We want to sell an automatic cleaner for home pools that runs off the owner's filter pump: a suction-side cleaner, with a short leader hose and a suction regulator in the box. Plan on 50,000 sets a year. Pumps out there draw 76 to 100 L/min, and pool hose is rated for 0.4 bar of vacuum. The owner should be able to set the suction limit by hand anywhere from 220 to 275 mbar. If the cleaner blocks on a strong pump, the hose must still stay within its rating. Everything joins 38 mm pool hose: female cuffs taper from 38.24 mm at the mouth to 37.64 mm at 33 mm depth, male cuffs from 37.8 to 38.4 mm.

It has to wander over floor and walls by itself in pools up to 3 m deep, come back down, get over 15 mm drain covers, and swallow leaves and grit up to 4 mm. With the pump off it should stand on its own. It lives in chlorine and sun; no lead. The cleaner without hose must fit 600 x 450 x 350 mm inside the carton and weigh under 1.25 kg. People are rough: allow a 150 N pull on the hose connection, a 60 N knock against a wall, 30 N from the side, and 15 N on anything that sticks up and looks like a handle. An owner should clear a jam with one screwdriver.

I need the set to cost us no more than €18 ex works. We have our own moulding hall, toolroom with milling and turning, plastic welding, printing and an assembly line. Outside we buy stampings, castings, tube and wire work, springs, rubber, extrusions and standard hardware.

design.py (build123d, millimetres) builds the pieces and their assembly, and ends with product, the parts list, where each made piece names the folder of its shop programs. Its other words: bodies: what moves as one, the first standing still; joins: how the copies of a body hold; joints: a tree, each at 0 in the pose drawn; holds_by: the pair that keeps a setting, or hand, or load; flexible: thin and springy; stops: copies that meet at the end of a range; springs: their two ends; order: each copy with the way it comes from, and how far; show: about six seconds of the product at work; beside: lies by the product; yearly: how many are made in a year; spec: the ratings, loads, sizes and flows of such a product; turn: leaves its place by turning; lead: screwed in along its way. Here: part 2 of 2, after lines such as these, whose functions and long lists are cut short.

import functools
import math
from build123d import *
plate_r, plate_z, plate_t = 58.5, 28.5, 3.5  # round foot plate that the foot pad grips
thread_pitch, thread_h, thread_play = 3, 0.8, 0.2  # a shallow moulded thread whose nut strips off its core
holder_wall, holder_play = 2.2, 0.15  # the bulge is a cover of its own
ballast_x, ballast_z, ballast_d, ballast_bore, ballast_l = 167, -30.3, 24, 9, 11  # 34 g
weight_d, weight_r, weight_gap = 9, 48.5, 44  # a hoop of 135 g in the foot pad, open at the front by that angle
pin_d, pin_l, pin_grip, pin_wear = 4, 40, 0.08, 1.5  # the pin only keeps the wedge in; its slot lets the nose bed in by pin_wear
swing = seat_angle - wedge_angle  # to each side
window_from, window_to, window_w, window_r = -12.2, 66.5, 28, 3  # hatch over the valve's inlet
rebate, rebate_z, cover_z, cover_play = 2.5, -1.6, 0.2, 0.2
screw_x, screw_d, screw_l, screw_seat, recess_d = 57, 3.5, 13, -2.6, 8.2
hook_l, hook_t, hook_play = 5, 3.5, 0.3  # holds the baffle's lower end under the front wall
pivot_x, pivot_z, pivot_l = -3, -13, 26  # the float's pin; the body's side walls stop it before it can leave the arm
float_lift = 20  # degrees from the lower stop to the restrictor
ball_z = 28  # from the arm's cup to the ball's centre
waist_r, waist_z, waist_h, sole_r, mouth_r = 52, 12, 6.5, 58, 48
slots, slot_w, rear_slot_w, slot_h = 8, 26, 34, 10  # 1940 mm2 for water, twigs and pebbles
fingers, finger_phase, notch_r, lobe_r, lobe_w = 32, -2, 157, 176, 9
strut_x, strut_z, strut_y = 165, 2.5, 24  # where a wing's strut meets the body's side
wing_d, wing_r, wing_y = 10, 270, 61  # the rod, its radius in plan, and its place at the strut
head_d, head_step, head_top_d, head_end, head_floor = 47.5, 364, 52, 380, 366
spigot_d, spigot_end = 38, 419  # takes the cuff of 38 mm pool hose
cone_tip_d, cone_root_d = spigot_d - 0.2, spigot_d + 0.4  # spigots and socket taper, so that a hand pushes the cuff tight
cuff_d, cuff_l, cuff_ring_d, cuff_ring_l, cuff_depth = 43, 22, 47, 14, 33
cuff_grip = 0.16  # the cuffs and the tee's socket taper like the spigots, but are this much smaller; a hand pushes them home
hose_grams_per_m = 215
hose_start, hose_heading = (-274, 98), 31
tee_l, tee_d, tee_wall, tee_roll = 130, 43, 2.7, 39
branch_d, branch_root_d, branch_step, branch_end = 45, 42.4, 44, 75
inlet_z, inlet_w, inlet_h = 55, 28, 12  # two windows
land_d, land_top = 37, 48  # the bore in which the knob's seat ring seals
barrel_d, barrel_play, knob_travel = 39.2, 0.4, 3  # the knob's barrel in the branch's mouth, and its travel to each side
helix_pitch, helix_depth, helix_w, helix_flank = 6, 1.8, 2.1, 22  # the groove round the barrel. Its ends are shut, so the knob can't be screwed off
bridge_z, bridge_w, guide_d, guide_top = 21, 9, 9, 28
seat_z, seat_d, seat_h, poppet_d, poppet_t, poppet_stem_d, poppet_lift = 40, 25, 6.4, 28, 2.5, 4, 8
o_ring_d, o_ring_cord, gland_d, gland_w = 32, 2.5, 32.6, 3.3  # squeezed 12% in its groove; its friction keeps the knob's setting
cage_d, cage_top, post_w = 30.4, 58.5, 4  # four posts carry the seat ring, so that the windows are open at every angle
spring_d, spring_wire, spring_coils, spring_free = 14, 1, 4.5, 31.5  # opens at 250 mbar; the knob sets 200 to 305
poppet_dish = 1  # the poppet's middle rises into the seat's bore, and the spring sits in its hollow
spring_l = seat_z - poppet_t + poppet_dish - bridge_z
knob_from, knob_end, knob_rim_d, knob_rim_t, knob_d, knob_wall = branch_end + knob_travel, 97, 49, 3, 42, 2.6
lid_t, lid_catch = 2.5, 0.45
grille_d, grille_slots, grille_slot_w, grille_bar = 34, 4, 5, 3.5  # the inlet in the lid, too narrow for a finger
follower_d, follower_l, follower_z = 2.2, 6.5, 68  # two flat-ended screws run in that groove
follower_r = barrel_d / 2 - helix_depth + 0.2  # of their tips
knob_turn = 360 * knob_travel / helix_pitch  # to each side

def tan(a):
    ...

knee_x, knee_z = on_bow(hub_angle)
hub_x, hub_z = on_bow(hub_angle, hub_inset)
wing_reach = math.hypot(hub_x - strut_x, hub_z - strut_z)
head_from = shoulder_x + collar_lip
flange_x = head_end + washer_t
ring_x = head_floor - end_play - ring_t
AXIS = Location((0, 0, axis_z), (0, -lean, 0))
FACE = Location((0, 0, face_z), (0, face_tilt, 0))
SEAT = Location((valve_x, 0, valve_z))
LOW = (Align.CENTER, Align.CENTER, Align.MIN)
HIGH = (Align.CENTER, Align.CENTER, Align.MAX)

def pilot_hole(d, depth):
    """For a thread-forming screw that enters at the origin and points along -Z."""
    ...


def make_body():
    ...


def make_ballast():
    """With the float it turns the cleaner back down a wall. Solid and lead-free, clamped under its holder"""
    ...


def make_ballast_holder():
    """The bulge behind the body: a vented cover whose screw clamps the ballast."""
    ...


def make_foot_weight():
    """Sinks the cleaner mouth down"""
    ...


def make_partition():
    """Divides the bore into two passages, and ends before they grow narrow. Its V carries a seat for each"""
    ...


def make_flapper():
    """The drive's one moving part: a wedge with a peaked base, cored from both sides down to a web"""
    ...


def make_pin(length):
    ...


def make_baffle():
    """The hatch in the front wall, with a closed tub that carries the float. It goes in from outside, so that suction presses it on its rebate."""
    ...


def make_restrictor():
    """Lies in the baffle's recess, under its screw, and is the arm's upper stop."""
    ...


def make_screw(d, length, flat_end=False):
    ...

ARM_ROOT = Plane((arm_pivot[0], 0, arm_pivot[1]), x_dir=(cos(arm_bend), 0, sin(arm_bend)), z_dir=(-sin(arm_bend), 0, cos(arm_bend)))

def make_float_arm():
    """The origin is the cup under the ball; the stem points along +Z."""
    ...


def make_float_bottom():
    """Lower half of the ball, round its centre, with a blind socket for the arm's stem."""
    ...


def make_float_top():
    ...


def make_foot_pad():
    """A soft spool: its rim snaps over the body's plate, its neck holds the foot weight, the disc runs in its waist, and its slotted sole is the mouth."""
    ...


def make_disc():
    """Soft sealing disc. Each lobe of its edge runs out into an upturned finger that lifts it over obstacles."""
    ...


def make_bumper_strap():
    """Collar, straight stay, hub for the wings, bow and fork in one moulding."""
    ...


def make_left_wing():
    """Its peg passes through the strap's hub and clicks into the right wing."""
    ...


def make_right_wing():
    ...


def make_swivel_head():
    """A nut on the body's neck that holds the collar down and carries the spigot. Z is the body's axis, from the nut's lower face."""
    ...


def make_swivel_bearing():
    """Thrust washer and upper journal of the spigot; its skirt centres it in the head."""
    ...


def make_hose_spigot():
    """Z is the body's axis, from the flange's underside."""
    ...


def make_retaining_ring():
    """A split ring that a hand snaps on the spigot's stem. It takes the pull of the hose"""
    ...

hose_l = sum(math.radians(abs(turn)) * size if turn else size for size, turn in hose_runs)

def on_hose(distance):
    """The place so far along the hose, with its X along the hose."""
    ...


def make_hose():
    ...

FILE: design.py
@functools.cache
def tee_rooms():
    """The bores of spigot, socket and branch."""
    half, step = tee_l / 2, cuff_depth - tee_l / 2 + 2
    with BuildPart() as spigot_end_bore:
        with BuildSketch():
            Polygon((-half - 1, 0), (step, 0), (step, spigot_d / 2 - tee_wall - 0.3), (-half - 1, spigot_d / 2 - tee_wall + 0.1), align=None)
        revolve(axis=Axis.X)
    with BuildPart() as socket:  # takes the male cuff of 38 mm pool hose, up to a shoulder
        with BuildSketch():
            mouth, bottom = (cone_root_d - cuff_grip) / 2, (cone_tip_d - cuff_grip) / 2
            Polygon((step, 0), (half + 1, 0), (half + 1, mouth + 0.9), (half - 0.8, mouth), (half - cuff_depth, bottom),
                    (half - cuff_depth - 0.3, spigot_d / 2 - 0.9), (step, spigot_d / 2 - 1.5), align=None)
        revolve(axis=Axis.X)
    with BuildPart() as branch:
        with BuildSketch(Plane.XZ):
            land, bore = land_d / 2, barrel_d / 2 + barrel_play
            Polygon((0, 0), (land - 2.2, 0), (land - 0.22, bridge_z + 1), (land + 0.04, land_top), (bore - 0.3, land_top + 2), (bore, branch_end - 0.8),
                    (bore + 0.9, branch_end + 1), (0, branch_end + 1), align=None)
        revolve(axis=Axis.Z)
        with BuildSketch(Plane.XY.offset(bridge_z)):  # bridge that carries the spring
            Rectangle(branch_d, bridge_w)
            Circle(spring_d / 2 + 1)
        extrude(amount=-bridge_z, taper=-1, mode=Mode.SUBTRACT)
        with Locations((0, 0, bridge_z)):
            Cone(guide_d / 2, guide_d / 2 - 0.2, guide_top - bridge_z, align=LOW, mode=Mode.SUBTRACT)
        Cylinder(poppet_stem_d / 2 + 0.15, guide_top, align=LOW)
    return spigot_end_bore.part, socket.part, branch.part


@functools.cache
def tee_inlet():
    with BuildPart() as inlet:
        with BuildSketch(Plane.YZ.offset(-12)):
            with Locations((0, inlet_z)):
                SlotOverall(inlet_w, inlet_h)
        extrude(amount=-15, taper=-1)
    return inlet.part


# The seats of the guide screws' heads, half a turn apart. They face the way the mould opens
FOLLOWERS = [Plane((0, side * (follower_r + follower_l), follower_z + k * helix_pitch / 2), z_dir=(0, side, 0)) for k, side in enumerate((1, -1))]


@functools.cache
def tee_outside():
    half, step = tee_l / 2, cuff_depth - tee_l / 2
    with BuildPart() as tee:
        with BuildSketch():  # its spigot takes the cuff of 38 mm pool hose
            Polygon((-half, 0), (half, 0), (half, tee_d / 2 + 0.3), (step + 0.8, tee_d / 2 - 1), (step, cone_root_d / 2), (1.5 - half, cone_tip_d / 2),
                    (-half, cone_tip_d / 2 - 0.7), align=None)
        revolve(axis=Axis.X)
        with BuildSketch(Plane.XZ):
            Polygon((0, 0), (branch_root_d / 2 - 1.8, 0), (branch_root_d / 2, bridge_z + 3), (branch_root_d / 2, branch_step - 2), (branch_d / 2, branch_step + 4),
                    (branch_d / 2, branch_end - 0.4), (branch_d / 2 - 0.4, branch_end), (0, branch_end), align=None)
        revolve(axis=Axis.Z)
        with Locations(*FOLLOWERS):
            Cone(follower_d + 1, follower_d + 0.6, 4, align=HIGH)
            add(pilot_hole(follower_d, follower_l), mode=Mode.SUBTRACT)
        with PolarLocations(0, 2):
            add(tee_inlet(), mode=Mode.SUBTRACT)
    return tee.part


def make_regulator_tee():
    with BuildPart() as tee:
        add(tee_outside())
        for room in tee_rooms():
            add(room, mode=Mode.SUBTRACT)
    return tee.part


@functools.cache
def knob_room():
    """The inside of the knob, from its seat up to the groove for the lid."""
    seat, barrel, cap = seat_d / 2, barrel_d / 2 - 2 * helix_depth, knob_d / 2 - knob_wall
    groove_r, shoulder = cap + 1.2, knob_end - lid_t
    with BuildPart() as room:
        with BuildSketch(Plane.XZ):
            Polygon((0, seat_z), (seat, seat_z), (seat + 0.3, cage_top + 1), (barrel - 0.2, cage_top + 4.3), (barrel + 0.1, knob_from + 1.5), (cap - 0.2, knob_from + 4.5),
                    (cap, shoulder), (groove_r, shoulder), (groove_r, shoulder + 0.95), (groove_r - lid_catch - 0.05, shoulder + 1),
                    (groove_r - lid_catch - 0.05, shoulder + 1.4), (groove_r, knob_end), (0, knob_end), align=None)
        revolve(axis=Axis.Z)
    return room.part


def knob_groove():
    """A right-hand helix. The lower screw meets its lower end when the knob is right out."""
    floor, flank = barrel_d / 2 - helix_depth, (helix_depth + 0.5) * tan(helix_flank)
    run_out = math.degrees(math.atan2(follower_d / 2, follower_r + 0.3))
    start = follower_z - helix_pitch * (knob_turn + run_out) / 360
    with BuildPart() as groove:
        with BuildLine():
            Helix(helix_pitch, helix_pitch * (2 * knob_turn + 180 + 3 * run_out) / 360, floor, center=(0, 0, start))
        with BuildSketch(Plane.XZ):
            with Locations((floor, start)):
                Polygon((0, -helix_w / 2), (helix_depth + 0.5, -helix_w / 2 - flank), (helix_depth + 0.5, helix_w / 2 + flank), (0, helix_w / 2), align=None)
        sweep(is_frenet=True)
    return groove.part.rotate(Axis.Z, 90 - knob_turn - run_out)


def make_regulator_knob():
    """It winds into the branch on the guide screws and carries the poppet's seat: winding it in loads the spring, and the cleaner gets more suction."""
    ring, cage, barrel = land_d / 2 - 0.2, cage_d / 2, barrel_d / 2
    low, high, ring_top = seat_z + (seat_h - gland_w) / 2, seat_z + (seat_h + gland_w) / 2, seat_z + seat_h
    with BuildPart() as knob:
        with BuildSketch(Plane.XZ) as profile:
            Polygon((0, seat_z), (ring - 0.5, seat_z), (ring, seat_z + 0.5), (ring, low - 0.1), (gland_d / 2, low), (gland_d / 2, high), (ring, high + 0.1),
                    (ring, ring_top), (cage, ring_top + 0.15), (cage, cage_top), (barrel, cage_top + 3.5), (barrel, knob_from), (knob_rim_d / 2, knob_from + 0.15),
                    (knob_rim_d / 2, knob_from + knob_rim_t), (knob_d / 2, knob_from + knob_rim_t + 0.2), (knob_d / 2, knob_end), (0, knob_end), align=None)
            fillet(profile.vertices().group_by(Axis.Y)[-1].sort_by(Axis.X)[-1], 0.8)
        revolve(axis=Axis.Z)
        add(knob_groove(), mode=Mode.SUBTRACT)
        add(knob_room(), mode=Mode.SUBTRACT)
        for side in (1, -1):
            with BuildSketch(Plane.XZ.offset(side * post_w / 2)):  # ports between the posts
                with Locations(*[(x * (post_w + cage + 2) / 2, (ring_top + cage_top) / 2 + 0.1) for x in (1, -1)]):
                    RectangleRounded(cage + 2, cage_top - ring_top - 0.9, 1)
            extrude(amount=side * cage, taper=-1, mode=Mode.SUBTRACT)
    return knob.part


@functools.cache
def lid_grille():
    """Two rows of slots, which widen inward."""
    with BuildPart() as grille:
        with BuildSketch(Plane.XY.offset(lid_t)) as openings:
            with GridLocations(0, grille_slot_w + grille_bar, 1, grille_slots):
                Rectangle(grille_d, grille_slot_w)
            Circle(grille_d / 2, mode=Mode.INTERSECT)
            Rectangle(grille_bar, grille_d, mode=Mode.SUBTRACT)
            fillet(openings.vertices(), 1)
        extrude(amount=-lid_t, taper=-1)
    return grille.part


def make_knob_lid():
    """Clicks into the knob's end, and lets water in above the seat"""
    r = knob_d / 2 - knob_wall + 1.15
    with BuildPart() as lid:
        with BuildSketch(Plane.XZ):
            Polygon((0, 0), (r - 0.5, 0), (r, 0.6), (r, 0.9), (r - lid_catch - 0.05, 0.92), (r - lid_catch - 0.1, lid_t), (0, lid_t), align=None)
        revolve(axis=Axis.Z)
        add(lid_grille(), mode=Mode.SUBTRACT)
    return lid.part


def make_poppet():
    """Lets water past the cleaner when the vacuum overcomes its spring"""
    stop, stem = guide_top + poppet_lift, poppet_stem_d / 2
    back, hollow, crown = seat_z - poppet_t, spring_d / 2 + 0.3, seat_z + poppet_dish
    with BuildPart() as poppet:
        with BuildSketch(Plane.XZ):
            Polygon((0, bridge_z - 3), (stem - 0.6, bridge_z - 3), (stem - 0.15, bridge_z - 2), (stem, stop), (guide_d / 2 - 0.2, stop), (guide_d / 2, back + poppet_dish),
                    (hollow, back + poppet_dish), (hollow + 0.5, back), (poppet_d / 2 - 0.1, back), (poppet_d / 2, seat_z), (hollow + poppet_t, seat_z),
                    (hollow + 0.5, crown), (stem + 0.3, crown), (stem, stop + 2), (0, stop + 2), align=None)
        revolve(axis=Axis.Z)
    return poppet.part


def make_regulator_spring():
    with BuildPart() as spring:
        Cylinder(spring_d / 2, spring_l, align=LOW)
        Cylinder(spring_d / 2 - spring_wire, spring_l, align=LOW, mode=Mode.SUBTRACT)
    return spring.part


def make_o_ring():
    with BuildPart() as ring:
        Torus((o_ring_d + o_ring_cord) / 2, o_ring_cord / 2)
    return ring.part


def up_axis(x):
    """A round piece's place on the body's axis."""
    return AXIS * Location((x, 0, 0), (0, 90, 0))


VALVE = AXIS * SEAT
COVER = AXIS * FACE
PIVOT = COVER * Location((pivot_x, 0, pivot_z))
ARM = PIVOT * Location(ARM_ROOT).inverse()
BALL = ARM * Location((0, 0, ball_z))
WINGS = AXIS * Location((hub_x, 0, hub_z), (0, math.degrees(math.atan2(strut_z - hub_z, hub_x - strut_x)), 0))
HOSE = Location((*hose_start, cuff_ring_d / 2), hose_heading)
TEE = HOSE * on_hose(hose_l) * Location((tee_l / 2 - cuff_depth, 0, 0), (tee_roll, 0, 0))

if __name__ == "__main__":
    assembly = Compound(children=[
        AXIS * make_body(),  # Body-1
        AXIS * Location((ballast_x, 0, ballast_z)) * make_ballast(),  # Ballast-1
        AXIS * make_ballast_holder(),  # Ballast holder-1
        AXIS * Location((ballast_x, 0, ballast_z - ballast_l - holder_wall), (180, 0, 0)) * make_screw(screw_d, screw_l),  # Ballast screw-1
        AXIS * make_partition(),  # Partition-1
        VALVE * Location((0, 0, 0), (0, -swing, 0)) * make_flapper(),  # Flapper-1
        VALVE * Location((0, pin_l / 2, 0), (90, 0, 0)) * make_pin(pin_l),  # Flapper pin-1
        COVER * make_baffle(),  # Baffle-1
        COVER * make_restrictor(),  # Restrictor-1
        COVER * Location((screw_x, 0, screw_seat)) * make_screw(screw_d, screw_l),  # Baffle screw-1
        PIVOT * Location((0, pivot_l / 2, 0), (90, 0, 0)) * make_pin(pivot_l),  # Float pin-1
        ARM * make_float_arm(),  # Float arm-1
        BALL * make_float_bottom(),  # Float bottom-1
        BALL * make_float_top(),  # Float top-1
        Location() * make_foot_pad(),  # Foot pad-1
        Location((0, 0, plate_z - weight_d / 2 - 0.05)) * make_foot_weight(),  # Foot weight-1
        Location((0, 0, 0), finger_phase) * make_disc(),  # Disc-1
        AXIS * make_bumper_strap(),  # Bumper strap-1
        WINGS * make_left_wing(),  # Left wing-1
        WINGS * make_right_wing(),  # Right wing-1
        up_axis(head_from) * make_swivel_head(),  # Swivel head-1
        up_axis(head_end) * make_swivel_bearing(),  # Swivel bearing-1
        up_axis(flange_x) * make_hose_spigot(),  # Hose spigot-1
        up_axis(ring_x) * make_retaining_ring(),  # Retaining ring-1
        HOSE * make_hose(),  # Hose-1
        TEE * make_regulator_tee(),  # Regulator tee-1
        TEE * make_regulator_knob(),  # Regulator knob-1
        TEE * Location((0, 0, knob_end - lid_t)) * make_knob_lid(),  # Knob lid-1
        TEE * Location((0, 0, seat_z + seat_h / 2)) * make_o_ring(),  # Knob O-ring-1
        TEE * Location(FOLLOWERS[0]) * make_screw(follower_d, follower_l, flat_end=True),  # Guide screw-1
        TEE * Location(FOLLOWERS[1]) * make_screw(follower_d, follower_l, flat_end=True),  # Guide screw-2
        TEE * make_poppet(),  # Poppet-1
        TEE * Location((0, 0, bridge_z)) * make_regulator_spring(),  # Regulator spring-1
    ])


def at(place, *point):
    return [round(v, 3) for v in (place * Location(point or (0, 0, 0))).position]


def way(place, *direction):
    return [round(v, 6) for v in (place * Location(direction)).position - place.position]


def made(folder, material, finish):
    return {"folder": folder, "material": material, "finish": finish}


blue, teal, white, black = "#0786d0 plastic", "#0588c2 plastic", "#dedcd6 plastic", "#303236 plastic"
vacuum = 0.4  # bar
stroke = round(2 * swing, 1)  # of the flapper, from seat to seat
up_body, down_body, behind_body = way(AXIS, 1, 0, 0), way(AXIS, -1, 0, 0), way(AXIS, 0, 0, -1)
out_of_face, up_branch = way(COVER, 0, 0, 1), way(TEE, 0, 0, 1)

product = {
    "name": "Suction-side pool cleaner",
    "yearly": 50000,
    "pieces": {  # all plastics in grades that bear sunlight and chlorine
        "Body": made("body", "PP", blue),  # an impact copolymer
        "Ballast": made("ballast", "stainless steel 316", "stainless steel"),
        "Ballast holder": made("ballast_holder", "PP", blue),
        "Ballast screw": {"bought": f"TAPPING {screw_d}x{screw_l}", "material": "stainless steel 316", "finish": "blackened steel"},
        "Partition": made("partition", "PP", blue),
        "Flapper": made("flapper", "TPU", white),
        "Flapper pin": {"bought": f"ISO2338 {pin_d}x{pin_l}", "material": "stainless steel 316", "finish": "stainless steel"},
        "Baffle": made("baffle", "PP", blue),
        "Restrictor": made("restrictor", "PP", blue),
        "Baffle screw": {"bought": f"TAPPING {screw_d}x{screw_l}", "material": "stainless steel 316", "finish": "blackened steel"},
        "Float pin": {"bought": f"ISO2338 {pin_d}x{pivot_l}", "material": "stainless steel 316", "finish": "stainless steel"},
        "Float arm": made("float_arm", "PP", white),
        "Float bottom": made("float_bottom", "PP", teal),
        "Float top": made("float_top", "PP", teal),
        "Foot pad": made("foot_pad", "TPU", teal),
        "Foot weight": made("foot_weight", "stainless steel 316", "stainless steel"),
        "Disc": made("disc", "TPU", teal),
        "Bumper strap": made("bumper_strap", "PP", white),  # an impact copolymer
        "Left wing": made("left_wing", "HDPE", white),
        "Right wing": made("right_wing", "HDPE", white),
        "Swivel head": made("swivel_head", "PP", blue),
        "Swivel bearing": made("swivel_bearing", "acetal (POM)", "#d5eedd plastic"),
        "Hose spigot": made("hose_spigot", "PP", blue),
        "Retaining ring": made("retaining_ring", "acetal (POM)", white),
        "Hose": {"bought": "corrugated pool hose 38 mm with two female cuffs", "material": "LDPE", "finish": "#b7dccd plastic",
                 "grams": round(hose_grams_per_m * hose_l / 1000), "flexible": True},
        "Regulator tee": made("regulator_tee", "PP", white),  # an impact copolymer
        "Regulator knob": made("regulator_knob", "PP", black),
        "Knob lid": made("knob_lid", "PP", black),
        "Guide screw": {"bought": f"TAPPING {follower_d}x{follower_l}", "material": "stainless steel 316", "finish": "blackened steel"},
        "Knob O-ring": {"bought": f"ORING {o_ring_d}x{o_ring_cord}", "material": "EPDM rubber", "finish": "black rubber"},
        "Poppet": made("poppet", "acetal (POM)", white),
        "Regulator spring": made("regulator_spring", "stainless steel 316", "stainless steel"),
    },
    "bodies": {
        "body": ["Body-1"],
        "disc": ["Disc-1"],
        "float": ["Float arm-1", "Float bottom-1", "Float top-1"],
        "flapper": ["Flapper-1"],
        "spigot": ["Hose spigot-1", "Retaining ring-1"],
        "knob": ["Regulator knob-1", "Knob lid-1", "Knob O-ring-1"],
        "poppet": ["Poppet-1"],
    },
    "joins": [
        ["Flapper pin-1", "Partition-1", "press"],
        ["Float pin-1", "Baffle-1", "press"],
        ["Foot weight-1", "Foot pad-1", "press"],  # in the soft neck, under the body's plate
        ["Foot pad-1", "Body-1", "snap"],
        ["Bumper strap-1", "Body-1", "snap"],
        ["Left wing-1", "Body-1", "snap"],
        ["Right wing-1", "Body-1", "snap"],
        ["Right wing-1", "Left wing-1", "snap"],
        ["Float top-1", "Float bottom-1", "weld"],  # ultrasonic, all round
        ["Float bottom-1", "Float arm-1", "snap"],
        ["Swivel head-1", "Body-1", "snap"],  # screwed on; the two nubs lock the thread
        ["Retaining ring-1", "Hose spigot-1", "snap"],
        ["Knob lid-1", "Regulator knob-1", "snap"],
        ["Knob O-ring-1", "Regulator knob-1", "snap"],  # stretched into its groove
        ["Regulator tee-1", "Hose-1", "press"],  # the plain push fit of pool hose
    ],
    # No axis has a motor: the pool pump's flow, buoyancy, the floor and the hose move them.
    "joints": [
        {"name": "disc", "type": "hinge", "on": "body", "moves": "disc", "at": [0, 0, waist_z + waist_h / 2], "axis": [0, 0, 1]},
        {"name": "float", "type": "hinge", "on": "body", "moves": "float", "at": at(PIVOT), "axis": [0, 1, 0], "range": [0, float_lift], "holds_by": "load"},
        {"name": "flapper", "type": "hinge", "on": "body", "moves": "flapper", "at": at(VALVE), "axis": [0, 1, 0], "range": [0, stroke], "holds_by": "load"},
        {"name": "swivel", "type": "hinge", "on": "body", "moves": "spigot", "at": at(AXIS, head_end, 0, 0), "axis": up_body},
        {"name": "knob", "type": "screw", "on": "body", "moves": "knob", "at": at(TEE, 0, 0, branch_end), "axis": up_branch, "pitch": helix_pitch,
         "range": [-knob_turn, knob_turn], "holds_by": ["Knob O-ring-1", "Regulator tee-1"]},
        {"name": "bypass", "type": "slide", "on": "knob", "moves": "poppet", "at": at(TEE, 0, 0, guide_top), "axis": way(TEE, 0, 0, -1), "range": [0, poppet_lift]},
    ],
    "stops": [
        {"joint": "float", "at": 0, "between": ["Float arm-1", "Baffle-1"]},
        {"joint": "float", "at": float_lift, "between": ["Float arm-1", "Restrictor-1"]},
        {"joint": "flapper", "at": 0, "between": ["Flapper-1", "Partition-1"]},
        {"joint": "flapper", "at": stroke, "between": ["Flapper-1", "Partition-1"]},
        {"joint": "knob", "at": -knob_turn, "between": ["Regulator knob-1", "Regulator tee-1"]},
        {"joint": "knob", "at": knob_turn, "between": ["Regulator knob-1", "Guide screw-1"]},
        {"joint": "bypass", "at": 0, "between": ["Poppet-1", "Regulator knob-1"]},
        {"joint": "bypass", "at": poppet_lift, "between": ["Poppet-1", "Regulator tee-1"]},
    ],

    "springs": [{"copy": "Regulator spring-1", "from": ["body", at(TEE, 0, 0, bridge_z)], "to": ["poppet", at(TEE, 0, 0, bridge_z + spring_l)]}],
    "beside": ["Hose-1", "Regulator tee-1", "Guide screw-1", "Guide screw-2"],
    # The cleaner has no cables, boards or sensors. It runs on 76 to 100 L/min at up to 0.4 bar of vacuum from the pool's pump.
    "spec": {
        "grams": 1100,
        "flows": [
            *[{"of": "water", "bar": vacuum, "in": [sole_r - 2, 0, slot_h / 2], "out": at(AXIS, spigot_end - 3, 0, 0), "open": {"flapper": end}, "bore": 8}
              for end in (0, stroke)],
            *[{"of": "water", "bar": vacuum, "in": at(TEE, -branch_d / 2 + 1.5, 0, inlet_z), "out": at(TEE, tee_l / 2 - 3, 0, 0),
               "open": {"knob": turn, "bypass": poppet_lift}, "bore": 4} for turn in (0, 90)],
        ],
        "loads": [
            {"in": "Body-1", "bar": vacuum},
            {"on": "Hose spigot-1", "newtons": 150, "way": up_body, "at": at(AXIS, spigot_end, 0, 0)},  # the hose is pulled off
            {"on": "Bumper strap-1", "newtons": 60, "way": [-1, 0, 0], "at": at(AXIS, knee_x, 0, knee_z)},  # a knock against a wall
            {"on": "Left wing-1", "newtons": 30, "way": [0, -1, 0], "at": at(WINGS, -wing_reach, wing_y, 0)},
            {"on": "Float top-1", "newtons": 15, "way": way(BALL, 1, 0, 0), "at": at(BALL)},  # it is lifted out by its float
            {"on": "Float top-1", "newtons": 15, "way": [0, 1, 0], "at": at(BALL)},  # a knock from the side
        ],
    },
    "order": [
        {"put": ["Body-1"]},
        {"put": ["Ballast-1"], "from": behind_body, "travel": 20},
        {"put": ["Ballast holder-1"], "from": behind_body, "travel": 30},
        {"put": ["Ballast screw-1"], "from": behind_body, "travel": 20},
        {"group": "valve", "steps": [
            {"put": ["Partition-1"]},
            {"put": ["Flapper-1"], "path": [way(AXIS, -30, 0, -6), way(AXIS, -50, 0, -15)]},
            {"put": ["Flapper pin-1"], "from": [0, -1, 0], "travel": 45}]},
        {"put": ["@valve"], "from": down_body, "travel": 370},
        {"group": "float", "steps": [
            {"put": ["Float bottom-1"]},
            {"put": ["Float top-1"], "from": way(BALL, 0, 0, 1), "travel": 10},
            {"put": ["Float arm-1"], "from": way(BALL, 0, 0, -1), "travel": 20},
            {"put": ["Baffle-1"], "from": way(COVER, 0, 0, -1), "travel": 25},
            {"put": ["Float pin-1"], "from": [0, -1, 0], "travel": 25}]},
        {"put": ["@float"], "turn": {"at": at(COVER, window_from - rebate, 0, rebate_z), "axis": [0, -1, 0], "angle": 3.5},
         "path": [way(COVER, hook_l + 2, 0, 0.3), way(COVER, 0, 0, 35)]},
        {"put": ["Restrictor-1"], "from": out_of_face, "travel": 15},
        {"put": ["Baffle screw-1"], "from": out_of_face, "travel": 20},
        {"group": "foot", "steps": [
            {"put": ["Foot pad-1"]},
            {"put": ["Foot weight-1"], "from": [0, 0, 1], "travel": 20}]},
        {"put": ["@foot"], "from": [0, 0, -1], "travel": 15},
        {"put": ["Disc-1"], "from": [0, 0, -1], "travel": 30},  # its hub is stretched over the sole
        {"put": ["Bumper strap-1"], "path": [way(AXIS, 34, 0, 0), way(AXIS, 0, 0, -60)]},
        {"put": ["Left wing-1"], "from": [0, 1, 0], "travel": 25},
        {"put": ["Right wing-1"], "from": [0, -1, 0], "travel": 15},
        {"group": "swivel", "steps": [
            {"put": ["Swivel head-1"]},
            {"put": ["Swivel bearing-1"], "from": up_body, "travel": 10},
            {"put": ["Hose spigot-1"], "from": up_body, "travel": 30},
            {"put": ["Retaining ring-1"], "from": down_body, "travel": 40}]},
        {"put": ["@swivel"], "from": up_body, "travel": 35, "lead": thread_pitch, "at": at(AXIS)},
        {"put": ["Hose-1"], "from": [0, 0, 1], "travel": 60},
        {"group": "knob", "steps": [
            {"put": ["Regulator knob-1"]},
            {"put": ["Knob O-ring-1"], "from": way(TEE, 0, 0, -1), "travel": 10},
            {"put": ["Knob lid-1"], "from": up_branch, "travel": 10}]},
        {"group": "regulator", "steps": [
            {"put": ["Regulator tee-1"]},
            {"put": ["Regulator spring-1"], "from": up_branch, "travel": 60},
            {"put": ["Poppet-1"], "from": up_branch, "travel": 60},
            {"put": ["@knob"], "from": up_branch, "travel": 40},
            {"put": ["Guide screw-1"], "from": way(TEE, 0, 1, 0), "travel": 10},
            {"put": ["Guide screw-2"], "from": way(TEE, 0, -1, 0), "travel": 10}]},
        {"put": ["@regulator"], "from": way(TEE, 1, 0, 0), "travel": 40},
    ],
    "show": [
        {"move": {"float": float_lift}, "seconds": 1},
        *[{"move": {"flapper": stroke * (k % 2), "disc": 12 * k, "swivel": 30 * k, "bypass": 3 * (k % 2)}, "seconds": 0.3} for k in range(1, 13)],
        {"move": {"knob": 120, "float": 0}, "seconds": 1.4},
    ],
}
